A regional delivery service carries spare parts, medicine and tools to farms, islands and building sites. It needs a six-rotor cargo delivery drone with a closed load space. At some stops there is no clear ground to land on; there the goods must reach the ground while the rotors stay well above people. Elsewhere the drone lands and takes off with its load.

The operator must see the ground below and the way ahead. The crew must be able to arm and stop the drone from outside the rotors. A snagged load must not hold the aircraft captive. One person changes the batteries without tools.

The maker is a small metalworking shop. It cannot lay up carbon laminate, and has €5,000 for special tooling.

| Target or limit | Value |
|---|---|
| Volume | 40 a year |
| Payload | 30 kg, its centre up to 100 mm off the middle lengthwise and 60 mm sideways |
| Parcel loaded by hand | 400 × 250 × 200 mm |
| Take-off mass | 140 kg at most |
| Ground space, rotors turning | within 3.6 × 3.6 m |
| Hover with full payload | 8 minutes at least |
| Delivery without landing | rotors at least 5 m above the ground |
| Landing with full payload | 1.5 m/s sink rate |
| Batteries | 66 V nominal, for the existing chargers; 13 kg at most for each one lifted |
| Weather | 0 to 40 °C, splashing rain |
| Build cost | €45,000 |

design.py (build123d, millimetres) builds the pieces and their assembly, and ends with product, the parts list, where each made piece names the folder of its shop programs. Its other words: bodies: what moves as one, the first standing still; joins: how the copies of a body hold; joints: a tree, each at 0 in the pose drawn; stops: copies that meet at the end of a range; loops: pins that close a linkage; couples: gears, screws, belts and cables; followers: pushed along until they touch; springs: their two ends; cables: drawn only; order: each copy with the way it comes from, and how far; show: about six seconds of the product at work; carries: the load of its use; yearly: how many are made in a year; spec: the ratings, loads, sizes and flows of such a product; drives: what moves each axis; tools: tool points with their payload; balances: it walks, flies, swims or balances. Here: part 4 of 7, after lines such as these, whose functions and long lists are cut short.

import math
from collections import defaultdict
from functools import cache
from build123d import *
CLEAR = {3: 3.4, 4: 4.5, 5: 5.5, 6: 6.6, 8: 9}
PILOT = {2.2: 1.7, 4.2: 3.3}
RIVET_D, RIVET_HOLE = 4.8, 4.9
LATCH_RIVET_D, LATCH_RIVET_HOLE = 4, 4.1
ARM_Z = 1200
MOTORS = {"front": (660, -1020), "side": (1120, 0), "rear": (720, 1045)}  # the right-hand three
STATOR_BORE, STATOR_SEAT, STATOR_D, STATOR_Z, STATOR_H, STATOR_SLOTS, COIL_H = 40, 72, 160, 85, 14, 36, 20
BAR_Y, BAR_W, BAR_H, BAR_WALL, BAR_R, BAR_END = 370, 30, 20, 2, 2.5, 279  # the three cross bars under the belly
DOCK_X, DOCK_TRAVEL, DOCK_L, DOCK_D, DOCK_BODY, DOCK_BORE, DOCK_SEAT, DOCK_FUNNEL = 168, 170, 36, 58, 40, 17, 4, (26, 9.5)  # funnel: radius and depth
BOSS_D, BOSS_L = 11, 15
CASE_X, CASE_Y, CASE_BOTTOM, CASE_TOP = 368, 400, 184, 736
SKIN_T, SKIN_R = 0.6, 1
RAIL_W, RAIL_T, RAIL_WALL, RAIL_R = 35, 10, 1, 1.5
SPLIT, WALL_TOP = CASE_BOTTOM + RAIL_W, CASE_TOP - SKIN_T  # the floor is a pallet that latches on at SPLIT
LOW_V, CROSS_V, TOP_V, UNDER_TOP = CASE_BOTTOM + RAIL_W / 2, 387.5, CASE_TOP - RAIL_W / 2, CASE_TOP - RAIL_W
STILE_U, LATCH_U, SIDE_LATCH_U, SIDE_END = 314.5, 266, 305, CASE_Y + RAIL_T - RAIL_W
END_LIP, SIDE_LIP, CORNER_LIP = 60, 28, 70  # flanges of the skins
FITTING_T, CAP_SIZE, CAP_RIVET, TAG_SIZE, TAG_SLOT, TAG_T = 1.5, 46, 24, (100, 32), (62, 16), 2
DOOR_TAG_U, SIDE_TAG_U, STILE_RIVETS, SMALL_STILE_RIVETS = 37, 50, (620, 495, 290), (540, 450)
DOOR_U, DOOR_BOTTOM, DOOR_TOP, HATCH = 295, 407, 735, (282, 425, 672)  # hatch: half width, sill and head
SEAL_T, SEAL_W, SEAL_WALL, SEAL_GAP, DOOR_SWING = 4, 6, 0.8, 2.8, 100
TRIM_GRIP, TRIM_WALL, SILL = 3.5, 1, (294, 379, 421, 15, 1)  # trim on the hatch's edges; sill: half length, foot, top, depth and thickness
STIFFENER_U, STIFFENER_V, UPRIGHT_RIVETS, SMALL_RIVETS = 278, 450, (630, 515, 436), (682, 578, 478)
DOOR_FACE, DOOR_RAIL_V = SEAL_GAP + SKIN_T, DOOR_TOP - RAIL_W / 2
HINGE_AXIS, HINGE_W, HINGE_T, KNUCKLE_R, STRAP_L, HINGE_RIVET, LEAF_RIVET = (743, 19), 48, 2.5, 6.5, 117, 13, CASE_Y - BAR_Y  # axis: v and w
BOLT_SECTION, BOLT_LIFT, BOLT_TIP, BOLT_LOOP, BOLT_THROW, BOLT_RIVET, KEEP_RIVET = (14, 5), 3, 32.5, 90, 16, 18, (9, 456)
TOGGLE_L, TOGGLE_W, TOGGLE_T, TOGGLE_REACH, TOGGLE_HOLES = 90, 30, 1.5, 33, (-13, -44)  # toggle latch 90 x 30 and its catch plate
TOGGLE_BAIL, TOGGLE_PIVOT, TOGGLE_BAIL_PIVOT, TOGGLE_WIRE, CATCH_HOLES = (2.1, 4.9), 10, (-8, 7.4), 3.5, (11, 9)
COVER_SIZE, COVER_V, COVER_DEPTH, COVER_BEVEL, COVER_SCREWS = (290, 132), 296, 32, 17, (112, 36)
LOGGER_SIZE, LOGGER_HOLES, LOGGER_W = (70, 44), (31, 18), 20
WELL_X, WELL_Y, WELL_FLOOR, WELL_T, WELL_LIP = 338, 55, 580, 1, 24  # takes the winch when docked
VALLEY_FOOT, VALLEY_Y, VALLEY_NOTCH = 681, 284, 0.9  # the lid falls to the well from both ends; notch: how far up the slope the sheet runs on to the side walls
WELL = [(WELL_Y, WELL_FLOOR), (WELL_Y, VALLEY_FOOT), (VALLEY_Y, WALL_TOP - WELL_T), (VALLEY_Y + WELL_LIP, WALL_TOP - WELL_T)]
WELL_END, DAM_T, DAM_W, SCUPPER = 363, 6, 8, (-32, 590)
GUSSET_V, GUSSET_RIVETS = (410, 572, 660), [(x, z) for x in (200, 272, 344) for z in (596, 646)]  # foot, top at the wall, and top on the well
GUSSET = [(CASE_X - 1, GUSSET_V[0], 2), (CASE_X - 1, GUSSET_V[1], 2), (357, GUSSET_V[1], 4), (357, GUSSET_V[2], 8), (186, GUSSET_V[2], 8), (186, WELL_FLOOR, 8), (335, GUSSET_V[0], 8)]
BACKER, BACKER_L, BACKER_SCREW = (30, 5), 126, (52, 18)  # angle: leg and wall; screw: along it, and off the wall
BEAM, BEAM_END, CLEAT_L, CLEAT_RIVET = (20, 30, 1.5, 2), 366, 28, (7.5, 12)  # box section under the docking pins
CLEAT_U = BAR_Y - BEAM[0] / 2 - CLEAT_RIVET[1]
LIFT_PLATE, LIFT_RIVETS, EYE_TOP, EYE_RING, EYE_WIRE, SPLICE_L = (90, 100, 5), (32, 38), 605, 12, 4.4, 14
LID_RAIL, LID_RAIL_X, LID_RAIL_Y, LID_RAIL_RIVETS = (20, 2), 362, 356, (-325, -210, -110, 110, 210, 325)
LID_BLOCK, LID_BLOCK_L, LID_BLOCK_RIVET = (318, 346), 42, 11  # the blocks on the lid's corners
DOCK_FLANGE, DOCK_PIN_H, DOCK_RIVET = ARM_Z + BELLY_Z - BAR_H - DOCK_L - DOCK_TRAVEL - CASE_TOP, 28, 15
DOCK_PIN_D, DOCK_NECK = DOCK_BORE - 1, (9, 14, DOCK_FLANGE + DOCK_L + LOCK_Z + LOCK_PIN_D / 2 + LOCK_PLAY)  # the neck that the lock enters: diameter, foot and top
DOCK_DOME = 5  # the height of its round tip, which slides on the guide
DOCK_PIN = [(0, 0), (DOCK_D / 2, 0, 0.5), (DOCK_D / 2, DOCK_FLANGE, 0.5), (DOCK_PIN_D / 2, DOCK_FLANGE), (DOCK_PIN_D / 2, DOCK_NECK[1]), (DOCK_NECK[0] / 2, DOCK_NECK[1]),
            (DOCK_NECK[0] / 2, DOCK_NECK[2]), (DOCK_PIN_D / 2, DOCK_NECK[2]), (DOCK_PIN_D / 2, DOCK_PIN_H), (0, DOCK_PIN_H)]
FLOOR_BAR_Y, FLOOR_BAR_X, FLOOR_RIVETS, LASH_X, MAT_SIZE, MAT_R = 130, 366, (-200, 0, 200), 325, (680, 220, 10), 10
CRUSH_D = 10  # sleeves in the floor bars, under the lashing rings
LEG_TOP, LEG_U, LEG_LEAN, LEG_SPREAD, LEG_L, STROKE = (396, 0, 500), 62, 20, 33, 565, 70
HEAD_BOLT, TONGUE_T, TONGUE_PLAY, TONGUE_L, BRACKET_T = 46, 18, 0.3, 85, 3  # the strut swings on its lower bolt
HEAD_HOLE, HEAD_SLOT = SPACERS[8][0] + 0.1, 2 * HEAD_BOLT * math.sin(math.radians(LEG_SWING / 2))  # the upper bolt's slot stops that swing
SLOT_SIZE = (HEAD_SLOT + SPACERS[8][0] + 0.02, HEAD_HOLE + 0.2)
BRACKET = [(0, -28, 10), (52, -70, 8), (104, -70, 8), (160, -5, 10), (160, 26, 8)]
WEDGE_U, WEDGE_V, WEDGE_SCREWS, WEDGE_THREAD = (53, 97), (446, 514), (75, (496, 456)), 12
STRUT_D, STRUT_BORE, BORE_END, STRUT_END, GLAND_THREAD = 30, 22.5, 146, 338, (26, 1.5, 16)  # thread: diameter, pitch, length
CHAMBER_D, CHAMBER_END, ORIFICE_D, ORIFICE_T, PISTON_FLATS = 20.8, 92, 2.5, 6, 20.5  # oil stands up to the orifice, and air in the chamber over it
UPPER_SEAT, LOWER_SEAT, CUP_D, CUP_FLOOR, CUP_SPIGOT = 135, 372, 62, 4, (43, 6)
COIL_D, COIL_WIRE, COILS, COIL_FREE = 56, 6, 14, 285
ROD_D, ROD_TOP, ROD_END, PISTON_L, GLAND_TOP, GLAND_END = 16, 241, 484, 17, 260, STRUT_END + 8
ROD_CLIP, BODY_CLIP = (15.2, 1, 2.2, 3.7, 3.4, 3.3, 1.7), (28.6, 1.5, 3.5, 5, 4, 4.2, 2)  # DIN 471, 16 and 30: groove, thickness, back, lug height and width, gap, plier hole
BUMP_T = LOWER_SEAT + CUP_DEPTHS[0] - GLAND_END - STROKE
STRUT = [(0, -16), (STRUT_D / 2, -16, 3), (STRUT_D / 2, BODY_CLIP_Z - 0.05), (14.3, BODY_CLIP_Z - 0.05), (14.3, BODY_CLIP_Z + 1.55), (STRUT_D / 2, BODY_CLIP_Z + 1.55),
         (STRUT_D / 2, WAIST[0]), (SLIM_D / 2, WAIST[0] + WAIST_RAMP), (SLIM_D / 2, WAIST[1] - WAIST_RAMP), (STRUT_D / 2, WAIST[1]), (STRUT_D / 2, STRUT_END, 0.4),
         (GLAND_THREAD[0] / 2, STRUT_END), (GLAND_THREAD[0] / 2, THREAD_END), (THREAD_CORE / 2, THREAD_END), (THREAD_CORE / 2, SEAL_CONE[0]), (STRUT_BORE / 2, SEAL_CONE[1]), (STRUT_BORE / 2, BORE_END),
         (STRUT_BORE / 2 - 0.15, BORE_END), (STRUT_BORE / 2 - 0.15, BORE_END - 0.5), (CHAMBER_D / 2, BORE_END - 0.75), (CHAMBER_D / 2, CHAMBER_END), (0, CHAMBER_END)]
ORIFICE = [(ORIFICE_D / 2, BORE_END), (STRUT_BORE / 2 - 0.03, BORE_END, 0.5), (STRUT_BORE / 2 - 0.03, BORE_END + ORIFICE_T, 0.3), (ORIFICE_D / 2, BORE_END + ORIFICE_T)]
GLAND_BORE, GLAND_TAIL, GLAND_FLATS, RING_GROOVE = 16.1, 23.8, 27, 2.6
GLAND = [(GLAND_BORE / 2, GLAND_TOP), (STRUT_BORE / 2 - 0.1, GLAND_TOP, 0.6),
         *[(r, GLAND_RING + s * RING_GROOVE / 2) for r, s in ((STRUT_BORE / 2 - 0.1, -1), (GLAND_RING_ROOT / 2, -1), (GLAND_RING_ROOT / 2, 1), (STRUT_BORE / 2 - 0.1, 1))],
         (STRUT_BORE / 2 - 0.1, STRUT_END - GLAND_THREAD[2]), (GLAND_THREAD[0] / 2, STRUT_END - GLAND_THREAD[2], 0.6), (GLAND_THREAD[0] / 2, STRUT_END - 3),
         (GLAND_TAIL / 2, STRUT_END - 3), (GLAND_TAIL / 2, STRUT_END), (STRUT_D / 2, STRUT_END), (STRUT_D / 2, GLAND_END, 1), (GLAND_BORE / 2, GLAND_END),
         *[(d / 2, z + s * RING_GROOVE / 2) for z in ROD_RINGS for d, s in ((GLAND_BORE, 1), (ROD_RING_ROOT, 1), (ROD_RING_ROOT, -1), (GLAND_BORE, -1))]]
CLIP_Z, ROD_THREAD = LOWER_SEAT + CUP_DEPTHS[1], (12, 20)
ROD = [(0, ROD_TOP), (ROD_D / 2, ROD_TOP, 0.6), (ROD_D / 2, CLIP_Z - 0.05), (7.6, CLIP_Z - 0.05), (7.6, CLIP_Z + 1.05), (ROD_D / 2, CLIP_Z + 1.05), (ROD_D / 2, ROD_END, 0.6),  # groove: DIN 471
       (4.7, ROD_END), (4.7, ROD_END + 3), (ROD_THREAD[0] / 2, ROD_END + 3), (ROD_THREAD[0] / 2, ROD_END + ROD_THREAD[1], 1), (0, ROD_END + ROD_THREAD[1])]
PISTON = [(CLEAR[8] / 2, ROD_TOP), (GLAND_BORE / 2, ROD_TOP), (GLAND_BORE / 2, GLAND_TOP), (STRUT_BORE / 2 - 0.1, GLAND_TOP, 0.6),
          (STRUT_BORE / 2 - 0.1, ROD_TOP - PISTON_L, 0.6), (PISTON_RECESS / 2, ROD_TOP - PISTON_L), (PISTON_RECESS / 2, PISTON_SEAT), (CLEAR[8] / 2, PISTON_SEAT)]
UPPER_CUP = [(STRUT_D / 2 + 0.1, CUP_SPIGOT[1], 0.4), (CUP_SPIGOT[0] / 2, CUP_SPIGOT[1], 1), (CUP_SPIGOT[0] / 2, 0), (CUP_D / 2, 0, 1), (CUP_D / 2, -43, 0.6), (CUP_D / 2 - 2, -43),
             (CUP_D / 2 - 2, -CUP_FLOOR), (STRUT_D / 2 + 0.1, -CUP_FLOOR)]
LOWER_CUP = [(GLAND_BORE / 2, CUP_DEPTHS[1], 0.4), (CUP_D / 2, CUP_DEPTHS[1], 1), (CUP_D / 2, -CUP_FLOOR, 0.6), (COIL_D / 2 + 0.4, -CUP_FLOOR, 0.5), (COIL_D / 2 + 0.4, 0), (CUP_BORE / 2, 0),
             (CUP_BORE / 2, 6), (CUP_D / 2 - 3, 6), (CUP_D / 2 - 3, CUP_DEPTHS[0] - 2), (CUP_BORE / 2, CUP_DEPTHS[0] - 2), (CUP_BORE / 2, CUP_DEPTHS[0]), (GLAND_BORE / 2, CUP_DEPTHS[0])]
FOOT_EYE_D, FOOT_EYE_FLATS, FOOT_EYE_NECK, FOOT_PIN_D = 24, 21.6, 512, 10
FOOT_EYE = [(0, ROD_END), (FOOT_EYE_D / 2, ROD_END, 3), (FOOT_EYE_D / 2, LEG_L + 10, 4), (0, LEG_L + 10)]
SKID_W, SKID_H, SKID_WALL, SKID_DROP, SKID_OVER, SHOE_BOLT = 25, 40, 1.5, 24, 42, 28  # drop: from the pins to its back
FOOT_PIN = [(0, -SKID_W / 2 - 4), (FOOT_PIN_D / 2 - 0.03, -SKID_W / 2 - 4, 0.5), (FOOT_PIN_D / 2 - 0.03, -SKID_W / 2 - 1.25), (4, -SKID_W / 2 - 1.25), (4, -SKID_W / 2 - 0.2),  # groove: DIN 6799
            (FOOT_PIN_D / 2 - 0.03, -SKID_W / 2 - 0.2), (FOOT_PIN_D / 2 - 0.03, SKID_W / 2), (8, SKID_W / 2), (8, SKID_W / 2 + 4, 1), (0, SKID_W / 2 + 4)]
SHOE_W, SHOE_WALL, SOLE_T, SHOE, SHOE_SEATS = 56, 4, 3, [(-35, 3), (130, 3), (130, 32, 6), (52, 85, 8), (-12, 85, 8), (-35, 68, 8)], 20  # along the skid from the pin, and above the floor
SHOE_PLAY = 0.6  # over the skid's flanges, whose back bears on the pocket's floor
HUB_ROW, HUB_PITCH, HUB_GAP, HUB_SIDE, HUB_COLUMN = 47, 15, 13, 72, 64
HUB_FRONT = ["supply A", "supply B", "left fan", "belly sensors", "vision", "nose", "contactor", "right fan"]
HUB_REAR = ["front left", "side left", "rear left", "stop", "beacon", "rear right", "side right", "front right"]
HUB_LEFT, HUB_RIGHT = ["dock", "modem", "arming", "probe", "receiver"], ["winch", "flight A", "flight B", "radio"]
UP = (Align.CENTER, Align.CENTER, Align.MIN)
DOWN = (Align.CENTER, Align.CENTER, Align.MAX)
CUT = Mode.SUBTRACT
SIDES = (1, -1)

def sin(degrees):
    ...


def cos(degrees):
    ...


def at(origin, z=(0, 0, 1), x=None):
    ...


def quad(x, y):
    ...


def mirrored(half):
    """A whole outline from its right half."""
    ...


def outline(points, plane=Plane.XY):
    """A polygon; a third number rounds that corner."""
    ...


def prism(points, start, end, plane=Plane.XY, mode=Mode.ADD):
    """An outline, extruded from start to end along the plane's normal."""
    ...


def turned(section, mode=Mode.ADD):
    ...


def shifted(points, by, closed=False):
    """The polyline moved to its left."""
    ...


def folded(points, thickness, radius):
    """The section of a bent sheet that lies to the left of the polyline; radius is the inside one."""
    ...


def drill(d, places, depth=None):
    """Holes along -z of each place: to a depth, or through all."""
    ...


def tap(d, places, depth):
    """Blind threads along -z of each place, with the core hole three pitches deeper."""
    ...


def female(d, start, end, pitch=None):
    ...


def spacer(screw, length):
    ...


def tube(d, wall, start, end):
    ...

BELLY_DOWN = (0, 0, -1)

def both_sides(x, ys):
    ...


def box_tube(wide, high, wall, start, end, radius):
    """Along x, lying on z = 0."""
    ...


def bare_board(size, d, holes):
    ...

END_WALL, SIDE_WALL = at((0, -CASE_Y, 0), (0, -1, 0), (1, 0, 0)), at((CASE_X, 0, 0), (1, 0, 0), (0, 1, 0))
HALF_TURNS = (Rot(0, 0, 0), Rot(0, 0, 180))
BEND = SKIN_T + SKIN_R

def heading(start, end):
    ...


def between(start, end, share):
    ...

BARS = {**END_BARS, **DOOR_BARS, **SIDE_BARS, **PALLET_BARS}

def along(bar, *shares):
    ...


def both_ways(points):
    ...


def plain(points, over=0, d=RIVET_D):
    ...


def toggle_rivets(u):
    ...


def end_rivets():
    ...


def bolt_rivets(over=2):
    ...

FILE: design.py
def door_rivets(fittings=True):
    return both_ways([*plain([(0, DOOR_RAIL_V), (165, DOOR_RAIL_V), *[(0, v) for v in UPRIGHT_RIVETS], *along("Door brace", 0.07, 0.52, 0.88)]),
                      *plain([(0, v) for v in SMALL_RIVETS], d=LATCH_RIVET_D), *plain([(DOOR_TAG_U, DOOR_RAIL_V)], TAG_T), *plain([(LATCH_U + s * HINGE_RIVET, DOOR_RAIL_V) for s in SIDES], HINGE_T * fittings)])


def side_rivets():
    corner = CASE_Y + RAIL_T - CAP_RIVET
    paired = [*plain([*[(corner, v) for v in STILE_RIVETS], (290, TOP_V), (170, TOP_V), (SIDE_LATCH_U, 340)]), *toggle_rivets(SIDE_LATCH_U),
              *plain([(corner, v) for v in SMALL_STILE_RIVETS], d=LATCH_RIVET_D), *plain([(CLEAT_U, TOP_V + s * CLEAT_RIVET[0]) for s in SIDES]),
              *plain([(corner, CROSS_V), (corner, CASE_TOP - CAP_RIVET)], FITTING_T)]
    single = [(-60, TOP_V), *[(0, v) for v in (670, 560, 440, 250)], *along("Main brace", 0.1, 0.88), *along("Short brace", 0.25, 0.68), *along("Long brace", 0.12, 0.5, 0.9),
              *along("Upper brace", 0.3, 0.86), *along("Lower brace", 0.12, 0.86)]
    return [*both_ways(paired), *plain(single), *plain([(SIDE_TAG_U, TOP_V)], TAG_T)]


def pallet_rivets(half, latch, spots):
    return both_ways([*plain([(u, LOW_V) for u in spots]), *plain([(half + RAIL_T - CAP_RIVET, CASE_BOTTOM + CAP_RIVET)], FITTING_T),
                      *plain([(latch + s * CATCH_HOLES[1], LOW_V - CATCH_HOLES[0]) for s in SIDES], TOGGLE_T, LATCH_RIVET_D)])


def pallet_walls():
    return [(END_WALL, pallet_rivets(CASE_X, LATCH_U, (0, 195, STILE_U))), (SIDE_WALL, pallet_rivets(CASE_Y, SIDE_LATCH_U, (0, 150)))]


def lid_rivets():
    """On the front half of the lid: x, y, the thickness over it and the thickness under it."""
    on_beam = [(0, 0), *[(DOCK_X + s * DOCK_RIVET, DOCK_FLANGE) for s in SIDES], *[(LATCH_U + s * HINGE_RIVET, HINGE_T) for s in SIDES]]
    return both_ways([(CASE_X + RAIL_T - CAP_RIVET, CAP_RIVET - CASE_Y - RAIL_T, FITTING_T, SKIN_T), *[(x, -BAR_Y, over, SKIN_T + BEAM[2]) for x, over in on_beam],
                      *[(LID_RAIL_X - 12, y, LID_RAIL[1], SKIN_T) for y in LID_RAIL_RIVETS if y < 0], *[(x, -VALLEY_Y - WELL_LIP / 2, 0, WELL_T) for x in (0, 160, 320)],
                      *[(LID_BLOCK[0] + s * LID_BLOCK_RIVET, -LID_BLOCK[1], RAIL_T, SKIN_T) for s in SIDES]])


def rivet_holes(wall, rivets):
    for d in sorted({r[3] for r in rivets}):
        drill(d + 0.1, [wall * Pos(u, v, 3) for u, v, _, size in rivets if size == d], 7)


def lid_holes():
    drill(RIVET_HOLE, [(x, s * y, CASE_TOP) for x, y, *_ in lid_rivets() for s in SIDES], 3)


def bar_frame(name):
    start, end = BARS[name][:2]
    return Pos(*start, 0) * Rot(0, 0, heading(start, end))


def bar_cuts(name):
    """Its length on the centre line, and the mitres of its two ends."""
    start, end, *cuts = BARS[name]
    return math.dist(start, end), [(heading(start, end) - cut) % 180 - 90 for cut in cuts]


def on_bar(name, frame, rivet):
    x, y, _ = spot(frame.inverse(), *rivet[:2], 0)
    return 0 < x < bar_cuts(name)[0] and abs(y) < RAIL_W / 2 - 4


def bar(name, rivets):
    length, mitres = bar_cuts(name)
    first, last = [RAIL_W * sin(m) / cos(m) for m in mitres]
    with BuildPart() as part:
        box_tube(RAIL_W, RAIL_T, RAIL_WALL, -RAIL_W, length + RAIL_W, RAIL_R)
        prism([(-first, -RAIL_W), (length - last, -RAIL_W), (length + last, RAIL_W), (first, RAIL_W)], 0, RAIL_T, mode=Mode.INTERSECT)
        for d in (RIVET_D, LATCH_RIVET_D):
            if spots := [tuple(spot(bar_frame(name).inverse(), *r[:2], 0)[:2]) for r in rivets if r[3] == d and on_bar(name, bar_frame(name), r)]:
                drill(d + 0.1, spots)
    return part.part


def make_stile():
    return bar("Stile", end_rivets())


def make_corner_bar():
    return bar("Corner bar", end_rivets())


def make_crossbar():
    return bar("Crossbar", end_rivets() + bolt_rivets())


def make_latch_bar():
    return bar("Latch bar", end_rivets())


def make_door_rail():
    return bar("Door rail", door_rivets())


def make_door_upright():
    return bar("Door upright", door_rivets())


def make_door_brace():
    return bar("Door brace", [r for r in door_rivets() if r[1] < DOOR_RAIL_V])


def make_side_stile():
    return bar("Side stile", side_rivets())


def make_side_rail():
    return bar("Side rail", side_rivets())


def make_side_upright():
    return bar("Side upright", side_rivets())


def make_main_brace():
    return bar("Main brace", side_rivets())


def make_upper_brace():
    return bar("Upper brace", side_rivets())


def make_lower_brace():
    return bar("Lower brace", side_rivets())


def make_short_brace():
    return bar("Short brace", side_rivets())


def make_long_brace():
    return bar("Long brace", side_rivets())


def make_pallet_end_rail():
    return bar("Pallet end rail", pallet_walls()[0][1])


def make_pallet_side_rail():
    return bar("Pallet side rail", pallet_walls()[1][1])


def lip(frame, start, end, high, thickness=SKIN_T, radius=SKIN_R):
    """A flange along the frame's x; the flat lies along its y, and the flange rises along its z."""
    prism(folded([(0, high), (0, 0), (thickness + radius + 1, 0)], thickness, radius), start, end, Plane(frame * Plane.YZ.location))


def panel(half, low, high, radius=None):
    return mirrored([(half, v, radius) if radius else (half, v) for v in (low, high)])


def end_skin():
    prism(panel(CASE_X, SPLIT, WALL_TOP - BEND), -SKIN_T, 0, Plane(END_WALL))
    lip(END_WALL * Pos(0, WALL_TOP, 0) * FLIP, -CASE_X, CASE_X, END_LIP)
    rivet_holes(END_WALL, end_rivets() + bolt_rivets())
    lid_holes()


def tail_reliefs():
    """Room for the tails of the door's top rivets, inside the seal."""
    return [(u, v) for u, v, *_ in door_rivets() if v > HATCH[2]]


def cover_screws():
    return [(u, COVER_V + v) for u, v in quad(*COVER_SCREWS)]


def make_front_skin():
    with BuildPart() as skin:
        end_skin()
        prism(panel(*HATCH, 8), -SKIN_T, 0, Plane(END_WALL), CUT)
        drill(11, [END_WALL * Pos(u, v, 0) for u, v in tail_reliefs()], SKIN_T)
        drill(CLEAR[4], [END_WALL * Pos(u, v, 0) for u, v in cover_screws()], SKIN_T)
        drill(8, [END_WALL * Pos(u, COVER_V, 0) for u in (-16, 0, 16)], SKIN_T)  # the logger's air
    return skin.part


def make_rear_skin():
    with BuildPart() as skin:
        end_skin()
        rivet_holes(END_WALL, door_rivets())
    return skin.part


def make_side_skin():
    half = CASE_Y - SKIN_T
    with BuildPart() as skin:
        prism(panel(half - BEND, SPLIT, WALL_TOP - BEND), -SKIN_T, 0, Plane(SIDE_WALL))
        lip(SIDE_WALL * Pos(0, WALL_TOP, 0) * FLIP, END_LIP + 2 - CASE_Y, CASE_Y - END_LIP - 2, SIDE_LIP)
        lip(SIDE_WALL * at((-half, 0, 0), BELLY_DOWN, (0, 1, 0)), SPLIT, WALL_TOP - BEND, CORNER_LIP)
        lip(SIDE_WALL * at((half, 0, 0), BELLY_DOWN, (0, -1, 0)), BEND - WALL_TOP, -SPLIT, CORNER_LIP)
        rivet_holes(SIDE_WALL, side_rivets())
        for turn in HALF_TURNS:
            rivet_holes(turn * END_WALL, end_rivets())
        drill(CLEAR[6], [SIDE_WALL * Pos(u, v, 0) for u, v in wedge_screws()], SKIN_T)
        drill(10, [SIDE_WALL * Pos(*SCUPPER, 0)], SKIN_T)
        lid_holes()
    return skin.part


def make_lid():
    with BuildPart() as lid:
        prism([(*p, 2) for p in quad(CASE_X, CASE_Y)], WALL_TOP, CASE_TOP)
        prism([(*p, 6) for p in quad(WELL_X, VALLEY_Y + 1)], WALL_TOP, CASE_TOP, mode=CUT)
        lid_holes()
    return lid.part


def gusset_rivets(side):
    return [at((x, side * (WELL_Y + FITTING_T), z), (0, side, 0)) for x, z in GUSSET_RIVETS]


def backer_frames():
    """Between each gusset and the wall: x along the angle, y along the wall, z along the gusset."""
    return [SIDE_WALL * at((s * (WELL_Y + FITTING_T), sum(WEDGE_SCREWS[1]) / 2, -SKIN_T), BELLY_DOWN, (0, s, 0)) for s in SIDES]


def backer_screws(y=BACKER[1]):
    return [at((s * BACKER_SCREW[0], y, BACKER_SCREW[1]), (0, 1, 0)) for s in SIDES]


def valley_end():
    return between(*WELL[1:3], VALLEY_NOTCH)


def make_winch_well():
    """The winch's roller runs down the two slopes and turns the case into line; the upright walls then leave 3 a side.
    It is also the beam that ties the two pairs of legs. Rain leaves by a scupper at each end."""
    y, z = valley_end()
    with BuildPart() as well:
        prism(folded([*[(-y, z) for y, z in reversed(WELL)], *WELL], WELL_T, FITTING_T), -WELL_END, WELL_END, Plane.YZ)
        with Locations(*[turn * Pos(s * WELL_END, y, z) * Rot(heading(*WELL[1:3]), 0, 0) for turn in HALF_TURNS for s in SIDES]):
            Box(2 * (WELL_END - WELL_X), 80, 40, align=(Align.CENTER, Align.MIN, Align.CENTER), mode=CUT)  # under the side skins' flanges
        drill(RIVET_HOLE, [turn * seat for turn in HALF_TURNS for s in SIDES for seat in gusset_rivets(s)], 4)
        drill(RIVET_HOLE, [(x, y, WELL_FLOOR + WELL_T) for x, y in quad(*LIFT_RIVETS)], WELL_T)
        drill(CLEAR[8], [(0, 0)])
        drill(RIVET_HOLE, [(x, s * y, WALL_TOP) for x, y, _, under in lid_rivets() if under == WELL_T for s in SIDES], WELL_T)
    return well.part


def make_leg_gusset():
    """Leads a leg's leverage into the well."""
    with BuildPart() as gusset:
        prism(GUSSET, 0, FITTING_T)
        drill(CLEAR[6], [tuple(spot(backer_frames()[0] * seat, 0, 0, 0)[::2]) for seat in backer_screws()])
        drill(RIVET_HOLE, GUSSET_RIVETS)
    return gusset.part


def make_leg_backer():
    """Takes a wedge's screws, and passes their load to the gusset."""
    with BuildPart() as backer:
        angle_bar(BACKER_L / 2, BACKER)
        drill(CLEAR[6], [(v - sum(WEDGE_SCREWS[1]) / 2, WEDGE_SCREWS[0] - WELL_Y - FITTING_T) for v in WEDGE_SCREWS[1]])
        drill(CLEAR[6], backer_screws())
    return backer.part


def make_well_dam():
    """Squeezed between the well's end and the side skin."""
    half = [*WELL[:2], between(*WELL[1:3], VALLEY_NOTCH - 0.03)]
    line = [*[(-y, z) for y, z in reversed(half)], *half]
    with BuildPart() as dam:
        prism([*shifted(line, (WELL_T - DAM_W) / 2), *reversed(shifted(line, (WELL_T + DAM_W) / 2))], 0, DAM_T)
    return dam.part


def make_lid_beam():
    """Carries the aircraft from the docking pins to the side walls."""
    wide, high, wall, radius = BEAM
    with BuildPart() as beam:
        box_tube(wide, high, wall, -BEAM_END, BEAM_END, radius)
        drill(RIVET_HOLE, [(x, 0, high) for x, y, *_ in lid_rivets() if y == -BAR_Y], wall)
        drill(RIVET_HOLE, [beam_frame().inverse() * frame * seat for frame in cleat_frames() for seat in cleat_rivets()], LID_RAIL[1] + wall)
    return beam.part


def beam_frame():
    return Pos(0, -BAR_Y, WALL_TOP - SKIN_T - BEAM[1])


def cleat_frames():
    return [at((s * (CASE_X - SKIN_T), BEAM[0] / 2 - BAR_Y, TOP_V), (-s, 0, 0), (0, 0, s)) for s in SIDES]


def cleat_rivets():
    return [at((s * CLEAT_RIVET[0], LID_RAIL[1], CLEAT_RIVET[1]), (0, 1, 0)) for s in SIDES]


def angle_bar(half, section=LID_RAIL):
    leg, wall = section
    prism([(0, 0), (leg, 0), (leg, wall), (wall, wall), (wall, leg), (0, leg)], -half, half, Plane.YZ)


def make_beam_cleat():
    with BuildPart() as cleat:
        angle_bar(CLEAT_L / 2)
        drill(RIVET_HOLE, [*cleat_rivets(), *[Pos(s * CLEAT_RIVET[0], CLEAT_RIVET[1], LID_RAIL[1]) for s in SIDES]], LID_RAIL[1])
    return cleat.part


def make_door_stiffener():
    """Keeps the door's lower edge on the seal between the bolts."""
    with BuildPart() as stiffener:
        angle_bar(STIFFENER_U)
        drill(RIVET_HOLE, [(0, STIFFENER_V - UPRIGHT_RIVETS[-1], LID_RAIL[1])], LID_RAIL[1])
    return stiffener.part


def make_lifting_plate():
    with BuildPart() as plate:
        prism([(*p, 12) for p in quad(LIFT_PLATE[0] / 2, LIFT_PLATE[1] / 2)], 0, LIFT_PLATE[2])
        drill(CLEAR[8], [(0, 0)])
        drill(RIVET_HOLE + 0.1, quad(*LIFT_RIVETS))
    return plate.part


def make_swivel_stud():
    with BuildPart() as stud:
        turned([(0, -18), (4, -18, 0.8), (4, 0), (14, 0), (14, 8, 1), (5.05, 8), (5.05, 5.05), (8.05, 5.05), (8.05, 1.95), (0, 1.95)])
    return stud.part


def make_swivel_eye():
    """A ring of round wire, which the line's eye lies on without a thimble."""
    top = EYE_TOP - WELL_FLOOR - WELL_T
    with BuildPart() as eye:
        turned([(0, 2), (8, 2), (8, 5), (5, 5), (5, 8.1), (9, 8.1), (9, 11), (0, 11)])
        with Locations(at((0, 0, top - (EYE_RING + EYE_WIRE) / 2), (0, 1, 0), (1, 0, 0))):
            Torus(EYE_RING / 2, EYE_WIRE / 2)
    return eye.part


def make_floor_pan():
    with BuildPart() as pan:
        prism(quad(CASE_X - BEND, CASE_Y - BEND), CASE_BOTTOM, CASE_BOTTOM + SKIN_T)
        for turn in HALF_TURNS:
            lip(turn * Pos(0, -CASE_Y, CASE_BOTTOM), BEND + 1 - CASE_X, CASE_X - BEND - 1, RAIL_W)
            lip(turn * Pos(CASE_X, 0, CASE_BOTTOM) * Rot(0, 0, 90), BEND + 1 - CASE_Y, CASE_Y - BEND - 1, RAIL_W)
            for wall, rivets in pallet_walls():
                rivet_holes(turn * wall, rivets)
        drill(RIVET_HOLE, [*quad(CASE_X + RAIL_T - CAP_RIVET, CASE_Y + RAIL_T - CAP_RIVET), *[(x, s * FLOOR_BAR_Y) for x in FLOOR_RIVETS for s in SIDES]])
        drill(CLEAR[6], quad(LASH_X, FLOOR_BAR_Y))
    return pan.part


def make_floor_bar():
    with BuildPart() as part:
        box_tube(RAIL_W, RAIL_T, RAIL_WALL, -FLOOR_BAR_X, FLOOR_BAR_X, RAIL_R)
        drill(RIVET_HOLE, [(x, 0) for x in FLOOR_RIVETS])
        drill(CLEAR[6], [(s * LASH_X, 0) for s in SIDES])
        drill(CRUSH_D + 0.2, [Pos(s * LASH_X, 0, 0) * FLIP for s in SIDES], 2)
    return part.part


def make_crush_sleeve():
    with BuildPart() as sleeve:
        tube(CRUSH_D, 1.8, 0, RAIL_T - RAIL_WALL)
    return sleeve.part


def make_floor_mat():
    with BuildPart() as mat:
        prism([(*p, MAT_R) for p in quad(MAT_SIZE[0] / 2, MAT_SIZE[1] / 2)], 0, MAT_SIZE[2])
    return mat.part


def make_lashing_ring():
    with BuildPart() as lashing:
        Cylinder(8.5, 13, align=UP)
        with Locations(at((0, 0, 23), (0, 1, 0))):
            Torus(11, 3)
        drill(6, [FLIP], 11)
    return lashing.part


def make_corner_cap():
    """The case's corner lies at the origin, and the case in the positive octant."""
    t, edge = FITTING_T, FITTING_T + 1
    with BuildPart() as cap:
        prism([(t, t), (CAP_SIZE, t), (CAP_SIZE, CAP_SIZE, 16), (t, CAP_SIZE)], -t, 0)
        lip(Pos(0, -t, -t), edge, CAP_SIZE, CAP_SIZE + t, t, t)
        lip(Pos(-t, 0, -t) * Rot(0, 0, -90), -CAP_SIZE, -edge, CAP_SIZE + t, t, t)
        fillet([e for e in cap.edges() if abs(e.length - t) < 0.01 and e.center().Z > CAP_SIZE - 0.01 and max(e.center().X, e.center().Y) > CAP_SIZE - 0.01], 16)
        drill(RIVET_HOLE, [(CAP_RIVET, CAP_RIVET, 0), at((0, CAP_RIVET, CAP_RIVET), (1, 0, 0)), at((CAP_RIVET, 0, CAP_RIVET), (0, 1, 0))], t)
    return cap.part


def make_corner_band():
    reach, t = CASE_X + RAIL_T - STILE_U, FITTING_T
    with BuildPart() as band:
        prism(folded([(-t, RAIL_W), (-t, -t), (reach + RAIL_W / 2, -t)], t, t), -RAIL_W / 2, RAIL_W / 2)
        drill(RIVET_HOLE, [at((reach, 0, 0), (0, 1, 0)), at((0, CAP_RIVET, 0), (1, 0, 0))], t)
    return band.part


def make_strap_loop():
    """A slotted eye for a cargo strap; it hangs along -y from its rivet."""
    long, wide = TAG_SIZE
    with BuildPart() as loop:
        with BuildSketch():
            with Locations((0, (wide - long) / 2)):
                SlotOverall(long, wide, rotation=90)
            with Locations((0, wide / 2 - long + (wide - TAG_SLOT[1] + TAG_SLOT[0]) / 2)):
                SlotOverall(*TAG_SLOT, rotation=90, mode=CUT)
        extrude(amount=TAG_T)
        drill(RIVET_HOLE, [(0, 0)])
    return loop.part


def make_lid_rail():
    leg, wall = LID_RAIL
    with BuildPart() as rail:
        angle_bar(LID_RAIL_Y)
        drill(RIVET_HOLE, [(x, 12, wall) for x in LID_RAIL_RIVETS], wall)
        drill(8, [at((k * 80, 0, leg - 9), (0, -1, 0)) for k in range(-4, 5)], wall)  # for lashing
    return rail.part


def make_lid_block():
    with BuildPart() as block:
        box_tube(RAIL_W, RAIL_T, RAIL_WALL, -LID_BLOCK_L / 2, LID_BLOCK_L / 2, RAIL_R)
        drill(RIVET_HOLE, [(s * LID_BLOCK_RIVET, 0) for s in SIDES])
    return block.part


def make_docking_pin():
    tip, rim = (0, DOCK_PIN_H), (DOCK_PIN_D / 2, DOCK_PIN_H - DOCK_DOME)
    with BuildPart() as pin:
        turned(DOCK_PIN)
        with BuildSketch(Plane.XZ):
            with BuildLine():
                TangentArc(tip, rim, tangent=(1, 0))
                Polyline(rim, (DOCK_PIN_D, rim[1]), (DOCK_PIN_D, DOCK_PIN_H + 1), (0, DOCK_PIN_H + 1), tip)
            make_face()
        revolve(axis=Axis.Z, mode=CUT)
        drill(RIVET_HOLE, [(s * DOCK_RIVET, 0, DOCK_FLANGE) for s in SIDES], DOCK_FLANGE)
    return pin.part


def keep_rivets():
    return both_ways([(LATCH_U + s * KEEP_RIVET[0], KEEP_RIVET[1]) for s in SIDES])


def make_door_skin():
    with BuildPart() as skin:
        prism(panel(DOOR_U, DOOR_BOTTOM, DOOR_TOP, 2), 0, SKIN_T)
        rivet_holes(Pos(), door_rivets() + plain(keep_rivets(), d=LATCH_RIVET_D))
    return skin.part


def make_door_seal():
    """A hollow section, squeezed by 30 per cent with about 50 N in all."""
    with BuildPart() as seal:
        for inset, mode in ((0, Mode.ADD), (SEAL_W, CUT)):
            prism(seal_outline(inset), 0, SEAL_T, mode=mode)
        extrude(outline(seal_outline(SEAL_WALL), Plane.XY.offset(SEAL_WALL)) - outline(seal_outline(SEAL_W - SEAL_WALL), Plane.XY.offset(SEAL_WALL)), SEAL_T - 2 * SEAL_WALL, dir=(0, 0, 1), mode=CUT)
    return seal.part


def seal_outline(inset):
    return panel(DOOR_U - 3 - inset, DOOR_BOTTOM + 4 + inset, DOOR_TOP - 4 - inset, 8 - inset)


def edge_trim(length):
    """Along x; the sheet's edge lies on that axis, and the sheet along -y."""
    half = SKIN_T / 2
    with BuildPart() as trim:
        prism([(-TRIM_GRIP, -half - TRIM_WALL), (TRIM_WALL, -half - TRIM_WALL, 1), (TRIM_WALL, half + TRIM_WALL, 1), (-TRIM_GRIP, half + TRIM_WALL), (-TRIM_GRIP, half), (0, half), (0, -half), (-TRIM_GRIP, -half)],
              -length / 2, length / 2, Plane.YZ)
    return trim.part


def make_long_trim():
    return edge_trim(2 * (HATCH[0] - 8))


def make_short_trim():
    return edge_trim(HATCH[2] - HATCH[1] - 16)


def sill_rivets():
    return [r for r in end_rivets() + bolt_rivets() if r[1] == CROSS_V and abs(r[0]) < SILL[0]]


def make_hatch_sill():
    """Stiffens the skin where cargo is drawn over it."""
    half, foot, top, deep, thick = SILL
    with BuildPart() as sill:
        prism(folded([(top, -deep), (top, 0), (foot, 0)], thick, thick), -half, half, Plane.YZ)
        rivet_holes(Pos(), sill_rivets())
    return sill.part


def make_hinge_leaf():
    """The hinge's own frame: x along the pin, y up, z outward."""
    seat, back = CASE_TOP - HINGE_AXIS[0], -HINGE_AXIS[1] - LEAF_RIVET
    with BuildPart() as leaf:
        prism([(seat, back - 12), (seat + HINGE_T, back - 12), (seat + HINGE_T, 0), (seat, 0)], -HINGE_W / 2, HINGE_W / 2, Plane.YZ)
        Cylinder(KNUCKLE_R, HINGE_W, rotation=(0, 90, 0))
        Box(18.2, 16, 15, mode=CUT)
        Cylinder(2.5, HINGE_W + 3, rotation=(0, 90, 0))
        drill(RIVET_HOLE, [at((s * HINGE_RIVET, 0, back), (0, 1, 0)) for s in SIDES])
    return leaf.part


def make_hinge_strap():
    seat, rivets, land = DOOR_FACE + RAIL_T - HINGE_AXIS[1], DOOR_RAIL_V - HINGE_AXIS[0], CASE_TOP + HINGE_T - HINGE_AXIS[0]
    beak = [(y * cos(DOOR_SWING) - z * sin(DOOR_SWING), y * sin(DOOR_SWING) + z * cos(DOOR_SWING)) for y, z in ((land, 0), (land, -14), (land + 3, -14), (4, 0))]
    with BuildPart() as strap:
        prism(mirrored([(9, 0), (9, -9), (HINGE_W / 2, -9, 2), (HINGE_W / 2, -43, 2), (20, -48), (20, -STRAP_L, 8)]), seat, seat + HINGE_T)
        Cylinder(KNUCKLE_R, 18, rotation=(0, 90, 0))
        prism(beak, -9, 9, Plane.YZ)  # lands on the leaf when the door is open
        Cylinder(2.55, 18, rotation=(0, 90, 0), mode=CUT)
        with BuildSketch(Plane.XY.offset(seat)):
            with Locations(*[(s * 8, -78) for s in SIDES]):
                SlotOverall(52, 9, rotation=90)
        extrude(amount=HINGE_T, mode=CUT)
        drill(RIVET_HOLE, [(s * HINGE_RIVET, rivets) for s in SIDES])
    return strap.part


def bolt_way(low, high, z, play=0.05):
    prism(panel(BOLT_SECTION[0] / 2 + play, low, high), z - 0.05, z + BOLT_SECTION[1] + play, mode=CUT)


def make_bolt_guide():
    with BuildPart() as guide:
        prism(panel(HINGE_W / 2, -RAIL_W / 2, RAIL_W / 2, 3), 0, 2)
        prism(mirrored([(12, 0), (12, 12, 4)]), -RAIL_W / 2, RAIL_W / 2, Plane.XZ)
        bolt_way(-RAIL_W, RAIL_W, BOLT_LIFT)
        with BuildSketch(Plane.XY.offset(BOLT_LIFT + 1)):
            SlotCenterToCenter(BOLT_THROW, 5, rotation=90)
        extrude(amount=12, mode=CUT)
        drill(LATCH_RIVET_HOLE, [(s * BOLT_RIVET, 0) for s in SIDES])
    return guide.part


def make_bolt_slide():
    half, top = BOLT_SECTION[0] / 2, BOLT_LIFT + BOLT_SECTION[1]
    with BuildPart() as slide:
        prism(mirrored([(half, BOLT_TIP), (half, -RAIL_W / 2 - 1), (22, -RAIL_W / 2 - 1, 5), (22, -BOLT_LOOP, 7)]), BOLT_LIFT, top)
        prism(panel(11, 10 - BOLT_LOOP, -32, 5), BOLT_LIFT, top, mode=CUT)  # for a finger
        prism([(BOLT_TIP - 7, BOLT_LIFT), (BOLT_TIP, BOLT_LIFT), (BOLT_TIP, BOLT_LIFT + 2)], -half, half, Plane.YZ, CUT)  # this taper draws the door onto its seal
        with Locations((0, BOLT_THROW / 2, top)):
            Cylinder(2.5, 5, align=UP)
    return slide.part


def make_bolt_keep():
    low, lift = DOOR_BOTTOM + 2 - KEEP_RIVET[1], RAIL_T + BOLT_LIFT - DOOR_FACE
    with BuildPart() as keep:
        prism(mirrored([(HINGE_W / 2, 0), (HINGE_W / 2, 8), (13, lift + 9, 3)]), -low - 26, -low, Plane.XZ)
        for side in SIDES:
            prism([(side * u, v, *r) for u, v, *r in ((2, low), (16, low), (16, 9, 5), (2, 9, 5))], 0, 3)
        bolt_way(low, low + 26, lift, 1)  # the seal presses it against the bolt's back
        drill(LATCH_RIVET_HOLE, [(s * KEEP_RIVET[0], 0) for s in SIDES])
    return keep.part


def lever_width():
    return TOGGLE_W - 2 * TOGGLE_WIRE - 2


def make_toggle_base():
    """Its back lies on z = 0, and the bail reaches along +x."""
    wide, ear = lever_width() - 2 * TOGGLE_T - 0.3, 6.2
    with BuildPart() as base:
        prism([(-ear, 0), (ear, 0), (ear, TOGGLE_PIVOT + ear, 6), (-ear, TOGGLE_PIVOT + ear, 6)], -wide / 2, wide / 2, Plane.XZ)
        Box(3 * ear, wide - 2 * TOGGLE_T, 50, mode=CUT)
        prism([(ear, -wide / 2), (ear, wide / 2), (-51, wide / 2, 6), (-51, -wide / 2, 6)], 0, TOGGLE_T)
        drill(4.5, [(x, 0) for x in TOGGLE_HOLES])
        with Locations(at((0, 0, TOGGLE_PIVOT), (0, 1, 0))):
            Cylinder(2, lever_width() + 1.4)
    return base.part


def make_toggle_lever():
    wide, top, tail = lever_width(), TOGGLE_PIVOT + 8, TOGGLE_REACH - TOGGLE_L
    with BuildPart() as lever:
        prism([(8, 2, 7), (8, top, 7), (0.72 * tail, top), (0.72 * tail, top - 3), (-11, 4)], -wide / 2, wide / 2, Plane.XZ)
        prism([(9, 0), (9, top), (0, top), (0, top - TOGGLE_T), (tail, top - TOGGLE_T), (tail, 0)], TOGGLE_T - wide / 2, wide / 2 - TOGGLE_T, Plane.XZ, CUT)
        prism([(0.7 * tail, top - TOGGLE_T), (0.85 * tail, top - TOGGLE_T), (tail, top + TOGGLE_T), (tail, top + 2 * TOGGLE_T), (0.85 * tail, top), (0.7 * tail, top)], -wide / 2, wide / 2, Plane.XZ)
        drill(4.1, [at((0, 0, TOGGLE_PIVOT), (0, 1, 0))])
        drill(TOGGLE_WIRE + 0.1, [at((TOGGLE_BAIL_PIVOT[0], 0, TOGGLE_BAIL_PIVOT[1]), (0, 1, 0))])
    return lever.part


def make_toggle_bail():
    (x, z), (thick, high), half = TOGGLE_BAIL_PIVOT, TOGGLE_BAIL, TOGGLE_W / 2
    with BuildPart() as bail:
        prism(folded([(x - 2, -half), (TOGGLE_REACH, -half), (TOGGLE_REACH, half), (x - 2, half)], thick, 3.5), z - high / 2, z + high / 2)
        with Locations(*[at((x, s * (half - 1), z), (0, s, 0)) for s in SIDES]):
            Cylinder(TOGGLE_WIRE / 2, half - 1 - lever_width() / 2 + TOGGLE_T, align=DOWN)
            Cylinder(high / 2 - 0.1, half - 1.05 - lever_width() / 2, align=DOWN)  # its shoulders bear on the lever
    return bail.part

def make_toggle_catch():
    top = TOGGLE_BAIL_PIVOT[1] + 0.75 * TOGGLE_WIRE
    with BuildPart() as catch:
        prism([(0, -TOGGLE_W / 2, 2), (16.85, -TOGGLE_W / 2, 2), (16.85, TOGGLE_W / 2, 2), (0, TOGGLE_W / 2, 2)], 0, TOGGLE_T)
        prism([(1, 0), (-TOGGLE_T, 0, 1.4), (-TOGGLE_T, top + 5, 4.5), (TOGGLE_WIRE, top + 5), (TOGGLE_WIRE, top + TOGGLE_WIRE), (0, top + TOGGLE_WIRE, 3), (0, TOGGLE_T), (1, TOGGLE_T)], -7.75, 7.75, Plane.XZ)
        drill(4.5, [(CATCH_HOLES[0], s * CATCH_HOLES[1]) for s in SIDES])
    return catch.part


def make_logger_cover():
    wide, high = COVER_SIZE
    with BuildPart() as cover:
        for wall, mode in ((0, Mode.ADD), (2, CUT)):
            for w, inset in ((0, wall), (COVER_DEPTH - COVER_BEVEL - wall / 2, wall), (COVER_DEPTH - wall, COVER_BEVEL + wall / 2)):
                with BuildSketch(Plane.XY.offset(w)):
                    RectangleRounded(wide - 2 * inset, high - 2 * inset, 22 - inset)
            loft(ruled=True, mode=mode)
        for spots, d, foot in ((quad(*COVER_SCREWS), BOSS_D, 0), (quad(*LOGGER_HOLES), 6, LOGGER_W)):
            with Locations(*[(u, v, foot) for u, v in spots]):
                Cylinder(d / 2, COVER_DEPTH - 1 - foot, align=UP)
        drill(PILOT[4.2], [Pos(u, v, 0) * FLIP for u, v in quad(*COVER_SCREWS)], 14)
        drill(PILOT[2.2], [Pos(u, v, LOGGER_W) * FLIP for u, v in quad(*LOGGER_HOLES)], 7)
        drill(7, [(s * 80, -36) for s in SIDES])  # vents
    return cover.part


def make_logger_board():
    return bare_board(LOGGER_SIZE, 2.2, quad(*LOGGER_HOLES))


# ================================================================ legs
LEG_PLANE = at(LEG_TOP, (cos(LEG_LEAN), 0, sin(LEG_LEAN)), (0, 1, 0))  # x along the case, y up the legs
FOOT_U, FOOT_DROP = LEG_U + LEG_L * sin(LEG_SPREAD), LEG_L * cos(LEG_SPREAD)
PIN_HEIGHT = LEG_TOP[2] - FOOT_DROP * cos(LEG_LEAN)


def strut_frame(side):
    return at((side * LEG_U, 0, 0), (side * sin(LEG_SPREAD), -cos(LEG_SPREAD), 0), (0, 0, 1))


def head_bolts(side):
    """The upper bolt, at the inner end of its slot, and the pivot."""
    return [tuple(spot(strut_frame(side), 0, y, z)[:2]) for y, z in ((side * HEAD_SLOT / 2, 0), (0, HEAD_BOLT))]


def wedge_screws():
    return both_sides(*WEDGE_SCREWS)


def make_front_wedge():
    """Sets the strut's head off the wall at the legs' lean."""
    face = LEG_PLANE * Pos(0, 0, -TONGUE_T / 2)
    with BuildPart() as wedge:
        prism([(-u, v) for u, v in zip(WEDGE_U + WEDGE_U[::-1], sorted(WEDGE_V * 2))], 0, 60, Plane(SIDE_WALL))
        split(bisect_by=Plane(face), keep=Keep.BOTTOM)
        tap(8, [face * Pos(u, p, 0) for u, p in head_bolts(-1)], WEDGE_THREAD + 1)
        tap(6, [SIDE_WALL * Pos(u, v, 0) * FLIP for u, v in wedge_screws() if u < 0], WEDGE_THREAD)
    return wedge.part


def make_rear_wedge():
    with BuildPart() as wedge:
        add(mirror(make_front_wedge(), Plane.XZ, mode=Mode.PRIVATE))
    return wedge.part


def make_leg_bracket():
    with BuildPart() as bracket:
        prism(mirrored(BRACKET), 0, BRACKET_T)
        drill(8.4, [p for s in SIDES for p in head_bolts(s)])
        drill(18, [(s * 125, 2) for s in SIDES])  # for tie-down hooks
        drill(8.4, [(0, 2)])
        drill(5, [(s * 27, 2) for s in SIDES])
    return bracket.part


def flats(across, start, end, d):
    with Locations(*[(s * (across + d) / 2, 0, start) for s in SIDES]):
        Box(d, 2 * d, end - start, align=UP, mode=CUT)


def make_strut_body():
    with BuildPart() as body:
        turned(STRUT)
        flats(TONGUE_T - TONGUE_PLAY, -20, TONGUE_L, STRUT_D)
        drill(HEAD_HOLE, [at((0, 0, HEAD_BOLT), (1, 0, 0))])
        with BuildSketch(Plane.YZ):
            SlotOverall(*SLOT_SIZE)
        extrude(amount=STRUT_D, both=True, mode=CUT)
    return body.part


def make_pivot_sleeve():
    """Its bolt clamps it between wedge and bracket, and leaves the strut free."""
    return spacer(8, TONGUE_T)


def make_strut_orifice():
    """The oil that the rod displaces passes this hole: 930 N at a sink rate of 2 m/s."""
    with BuildPart() as orifice:
        turned(ORIFICE)
    return orifice.part


def make_strut_gland():
    with BuildPart() as gland:
        turned(GLAND)
        flats(GLAND_FLATS, STRUT_END, GLAND_END, STRUT_D)
    return gland.part


def o_ring(inside):
    with BuildPart() as seal:
        Torus(inside / 2 + 1, 1)
    return seal.part


def make_wiper_ring():
    return o_ring(ROD_D)


def make_gland_ring():
    return o_ring(19)


def make_strut_rod():
    with BuildPart() as rod:
        turned(ROD)
        tap(8, [Pos(0, 0, ROD_TOP) * FLIP], 16)
    return rod.part


def make_strut_piston():
    """It guides the rod and stops it at full length; the oil passes its two flats."""
    with BuildPart() as piston:
        turned(PISTON)
        flats(PISTON_FLATS, ROD_TOP - PISTON_L, GLAND_TOP, STRUT_BORE)
    return piston.part


def make_upper_cup():
    with BuildPart() as cup:
        turned(UPPER_CUP)
    return cup.part


def make_lower_cup():
    with BuildPart() as cup:
        turned(LOWER_CUP)
    return cup.part


def make_strut_spring():
    with BuildPart() as spring:
        tube(COIL_D, COIL_WIRE, 0, LOWER_SEAT - UPPER_SEAT)
    return spring.part


def make_bump_stop():
    with BuildPart() as bump:
        tube(STRUT_D, (STRUT_D - ROD_D + 0.5) / 2, 0, BUMP_T)
    return bump.part


def circlip(groove, thick, width, lug, wide, gap, hole):
    inner, across = groove / 2, (gap + wide) / 2
    with BuildPart() as clip:
        with BuildSketch() as flat:
            with Locations((0, 0.2 * width)):
                Circle(inner + 0.8 * width)
            with Locations((-across, -0.6 * inner), (across, -0.6 * inner)):
                Rectangle(wide, inner + lug, align=(Align.CENTER, Align.MAX))
            Circle(inner + lug, mode=Mode.INTERSECT)
            Circle(inner, mode=CUT)
            Rectangle(gap, inner + 2 * lug, align=(Align.CENTER, Align.MAX), mode=CUT)
            fillet(flat.vertices(), 0.15 * width)
            with Locations(*[(s * across, -math.sqrt((inner + lug - hole) ** 2 - across**2)) for s in SIDES]):
                Circle(hole / 2, mode=CUT)  # for the pliers
        extrude(amount=thick)
    return clip.part


def make_rod_circlip():
    return circlip(*ROD_CLIP)


def make_body_circlip():
    return circlip(*BODY_CLIP)


def make_pin_clip():
    with BuildPart() as clip:
        tube(16, 4, 0, 1)
        Box(16, 6.5, 1, align=(Align.MIN, Align.CENTER, Align.MIN), mode=CUT)
    return clip.part


def make_foot_eye():
    with BuildPart() as eye:
        turned(FOOT_EYE)
        flats(FOOT_EYE_FLATS, FOOT_EYE_NECK, LEG_L + 12, FOOT_EYE_D)
        tap(ROD_THREAD[0], [Pos(0, 0, ROD_END) * FLIP], ROD_THREAD[1] + 3)
        drill(FOOT_PIN_D, [at((0, 0, LEG_L), (1, 0, 0))])
    return eye.part


def make_foot_pin():
    with BuildPart() as pin:
        turned(FOOT_PIN)
    return pin.part


def make_skid():
    """An open channel in the legs' plane, with the pins on its x axis. It ties the two feet, so that their struts are pushed end-on."""
    half, top = SKID_W / 2, SKID_H - SKID_DROP
    with BuildPart() as skid:
        prism([(top, half), (-SKID_DROP, half), (-SKID_DROP, -half), (top, -half), (top, SKID_WALL - half), (SKID_WALL - SKID_DROP, SKID_WALL - half),
               (SKID_WALL - SKID_DROP, half - SKID_WALL), (top, half - SKID_WALL)], -FOOT_U - SKID_OVER, FOOT_U + SKID_OVER, Plane.YZ)
        drill(FOOT_PIN_D, [(s * FOOT_U, 0) for s in SIDES])
        drill(CLEAR[5], [(s * (FOOT_U + SHOE_BOLT), -6) for s in SIDES])
    return skid.part


def make_skid_spacer():
    return spacer(5, SKID_W - 2 * SKID_WALL)


def make_rear_shoe():
    """Stands on its sole at z = 3, with its toe along +x; the case lies toward +y."""
    skid, toe = at((0, 0, PIN_HEIGHT), (0, -cos(LEG_LEAN), sin(LEG_LEAN)), (1, 0, 0)), SKID_OVER + 0.3
    half, heel, inside = SKID_W / 2 + 0.15, SHOE[0][0], SHOE_W / 2 - SHOE_WALL
    with BuildPart() as hollow:
        for start, end in ((heel + SHOE_WALL, -SHOE_WALL), (SHOE_WALL, toe)):
            prism([(start, -inside, 4), (end, -inside, 4), (end, inside, 4), (start, inside, 4)], 0, PIN_HEIGHT)
        prism(mirrored([(half + SHOE_WALL, -SKID_DROP - 5), (half + SHOE_WALL, -16), (SHOE_W, -16), (SHOE_W, 60)]), heel, toe + 1, Plane(skid * Plane((0, 0, 0), (0, 0, -1), (1, 0, 0)).location), CUT)
    with BuildPart() as shoe:
        prism(SHOE, -SHOE_W / 2, SHOE_W / 2, Plane.XZ)
        chamfer([e for e in shoe.edges() if abs(abs(e.center().Y) - SHOE_W / 2) < 0.01 and e.center().Z > SOLE_T + 0.01], 2)
        prism([(toe + SHOE_WALL, -inside + 1, 4), (122, -inside + 1, 4), (122, inside - 1, 4), (toe + SHOE_WALL, inside - 1, 4)], SOLE_T + 5, 100, mode=CUT)
        add(hollow.part, mode=CUT)
        prism([(heel - 1, -SKID_DROP), (toe, -SKID_DROP), (toe, SKID_H - SKID_DROP + SHOE_PLAY), (14, SKID_H - SKID_DROP + SHOE_PLAY), (14, 60), (heel - 1, 60)], -half, half, Plane(skid), CUT)
        prism([(heel - 1, -9.5), (9.5, -9.5, 9), (9.5, 9.5, 9), (heel - 1, 9.5)], -SHOE_W, SHOE_W, Plane(skid), CUT)  # room for the pin's head and clip
        drill(CLEAR[5], [skid * Pos(SHOE_BOLT, -6, 0)])
        drill(14, [skid * Pos(SHOE_BOLT, -6, 0) * turn * Pos(0, 0, SHOE_SEATS + 30) for turn in (Pos(), FLIP)], 30)
    return shoe.part


def make_front_shoe():
    with BuildPart() as shoe:
        add(mirror(make_rear_shoe(), Plane.YZ, mode=Mode.PRIVATE))
    return shoe.part


def make_sole():
    """Hard and smooth, for the feet slide 30 inward as the struts close."""
    with BuildPart() as sole:
        prism([(*p, 3) for p in quad((SHOE[1][0] - SHOE[0][0]) / 2, SHOE_W / 2)], 0, SOLE_T)
    return sole.part


def hub_sockets():
    """Each socket's place on the hub board."""
    rows = {name: ((k - 3.5) * HUB_PITCH + math.copysign(HUB_GAP / 2, k - 3.5), s * HUB_ROW) for names, s in ((HUB_FRONT, -1), (HUB_REAR, 1)) for k, name in enumerate(names)}
    return {**rows, **{name: (s * HUB_SIDE, round((k / (len(names) - 1) - 0.5) * HUB_COLUMN, 1)) for names, s in ((HUB_LEFT, -1), (HUB_RIGHT, 1)) for k, name in enumerate(names)}}


# ================================================================ the lists of pieces, copies, joins and steps
PIECES, PLACES, BODIES = {}, defaultdict(list), defaultdict(list, airframe=[])
JOINS, JOINTS, DRIVES, STOPS, LOOPS, COUPLES, FOLLOWERS, SPRINGS, CABLES = [], [], [], [], [], [], [], [], []
HULL = Pos(0, 0, ARM_Z)
FLIP = Rot(180, 0, 0)
AL6061, AL7075, AL5052, NYLON = "aluminium 6061-T6", "aluminium 7075-T6", "aluminium 5052-H32", "PA12"
BLACK, CARBON, GRAPHITE, GREY, BRIGHT = "#18191b paint", "#2c2d30 paint", "#3a3c40 paint", "#6d7075 paint", "aluminium"
DYED = "#202123 plastic"


def made(name, material, finish, folder=None, **more):
    """Aluminium takes its colour as a dye in the anodising, plastics as paint."""
    finish = finish.replace("paint", "anodised aluminium") if "aluminium" in material else finish
    PIECES[name] = {"folder": folder or name.lower().replace(" ", "_"), "material": material, "finish": finish, **more}


def bought(name, sold_as, material, finish, grams, **more):
    PIECES[name] = {"bought": sold_as, "material": material, "finish": finish, "grams": grams, **more}


def underside(d, holes):
    return [female(d, (x, y, 0), (x, y, 2.5 * d)) for x, y in holes]


def standard(name, sold_as, finish="stainless steel"):
    PIECES[name] = {"bought": sold_as, "finish": finish}
    return name


def cap_screw(d, length):
    """Every machine screw that has no nylon-insert nut is set with thread-locker."""
    return standard(f"Cap screw M{d}x{length}", f"ISO4762 M{d}x{length}")


def button_screw(d, length):
    return standard(f"Button screw M{d}x{length}", f"ISO7380 M{d}x{length}")


def tapping_screw(d, length):
    return standard(f"Tapping screw {d}x{length}", f"TAPPING {d}x{length}")


def nut(d):
    return standard(f"Nut M{d}", f"ISO10511 M{d}")


def rivet(grip, d=RIVET_D):
    grip = round(grip, 1)
    length = next(n for n in (6, 8, 10, 12, 16, 20) if n >= grip + 0.8 * d)
    name = f"Rivet {d} grip {grip:g}"
    bought(name, f"blind rivet {d} x {length}, dome, closed end, aluminium", "aluminium", "#55575b paint", round(0.4 + 0.07 * length, 1), set=True)
    return name


def spot(place, *local):
    return [round(v, 4) + 0 for v in (place * Pos(*local)).position]


def way(place, *local):
    return [round(v, 6) + 0 for v in ((place * Pos(*(local or (0, 0, 1)))).position - place.position).normalized()]


def fit(piece, place, body="airframe"):
    """Adds a copy, and gives its name."""
    PLACES[piece].append(place)
    BODIES[body].append(copy := f"{piece}-{len(PLACES[piece])}")
    return copy


def put(steps, copies, side=None, travel=80, **more):
    steps.append({"put": [copies] if isinstance(copies, str) else copies, **({"from": list(side), "travel": travel} if side else {}), **more})


def add_on(steps, piece, place, body="airframe", side=(0, 0, 1), travel=80):
    """Adds a copy that comes from that side of its own place."""
    put(steps, copy := fit(piece, place, body), way(place, *side) if steps else None, travel)
    return copy


def fasten(steps, piece, places, body="airframe", side=(0, 0, 1), travel=None):
    """Adds copies that come along their own axis; those from one side go in together."""
    size = piece.rpartition("x")[2] if "screw" in piece else piece.rpartition(" ")[2] if "Rivet" in piece else 8
    sides, copies = defaultdict(list), [fit(piece, place, body) for place in places]
    for copy, place in zip(copies, places):
        sides[tuple(way(place, *side))].append(copy)
    for direction, together in sides.items():
        put(steps, together, direction, travel or float(size) + 8)
    return copies


def clinch(steps, d, places, sheet):
    join(sheet, fasten(steps, standard(f"Clinch nut M{d}", f"CLINCH M{d}", "zinc steel"), places), "press")


def group(steps, name, inner, side=None, travel=80, **more):
    steps.append({"group": name, "steps": inner})
    put(steps, "@" + name, side, travel, **more)


def join(first, others, how):
    JOINS.extend([other, first, how] for other in ([others] if isinstance(others, str) else others))


def hinge(name, on, moves, place, **more):
    JOINTS.append({"name": name, "type": "hinge", "on": on, "moves": moves, "at": spot(place, 0, 0, 0), "axis": way(place), **more})


def slide(name, moves, place, travel, on="airframe", **more):
    JOINTS.append({"name": name, "type": "slide", "on": on, "moves": moves, "at": spot(place, 0, 0, 0), "axis": way(place), "range": [0, travel], **more})


def route(place, points, body="airframe"):
    """Points (position, direction) of a cable, given in a place's own coordinates."""
    return [[body, spot(place, *p), way(place, *d)] for p, d in points]


def cable(d, colour, through):
    CABLES.append({"d": d, "finish": colour + " rubber", "through": through})


def laid(corners, radius):
    """Points and directions along a polyline whose corners are rounded."""
    corners = [Vector(c) for c in corners]
    ways = [(b - a).normalized() for a, b in zip(corners, corners[1:])]
    points = [(corners[0], ways[0])]
    for corner, before, after in zip(corners[1:], ways, ways[1:]):
        reach = radius * math.tan(math.radians(before.get_angle(after)) / 2)
        points += [(corner - before * reach, before), (corner + after * reach, after)]
    return [*points, (corners[-1], ways[-1])]


def lead(d, colour, corners, place=HULL):
    cable(d, colour, route(place, laid(corners, 3.2 * d)))


def copies(piece, shape):
    return [place * shape for place in PLACES[piece]]


made("Arm tube", AL6061, CARBON)
made("Arm sleeve", AL6061, BLACK)
made("Tube clamp", AL6061, BLACK)
made("Arm socket", AL6061, BLACK)
made("Arm pin", AL6061, BRIGHT)
made("Pod spacer", AL6061, BRIGHT)
made("Arm collar", AL6061, BLACK)
made("Stay fork", AL6061, BLACK)
made("Stay anchor", AL6061, BLACK)
for station in MOTORS:
    made(f"{station.title()} stay", AL6061, BLACK)
made("Pod shell", AL6061, CARBON)
made("Pod cap", AL5052, BRIGHT)
made("Motor plate", AL7075, BLACK)
made("Motor base", AL6061, BLACK)
made("Outer spacer", AL6061, BRIGHT)
made("Inner spacer", AL6061, BRIGHT)
made("Motor shaft", "stainless steel 303", "stainless steel")
made("Rotor can", AL6061, BLACK)
made("Rotor bell", AL6061, BLACK)
made("Propeller washer", AL6061, BLACK)
made("Spinner", NYLON, GRAPHITE)
standard("Motor bearing inner", "BEARING 6002", "steel")
standard("Motor bearing outer", "BEARING 6002", "steel")
standard("Shaft washer", "ISO7089 M10")
OUTRUNNER = f"frameless outrunner motor {STATOR_D} x {STATOR_H}, 36 slots, 42 magnets, 90 KV, 76 V, 10 N m rated, 17 N m peak"
bought("Stator", OUTRUNNER, "electrical steel and copper", "copper", 990)  # 610 g of iron, 320 of copper and a carrier of 60
bought("Magnet ring", OUTRUNNER, "steel and NdFeB", "steel", 290)
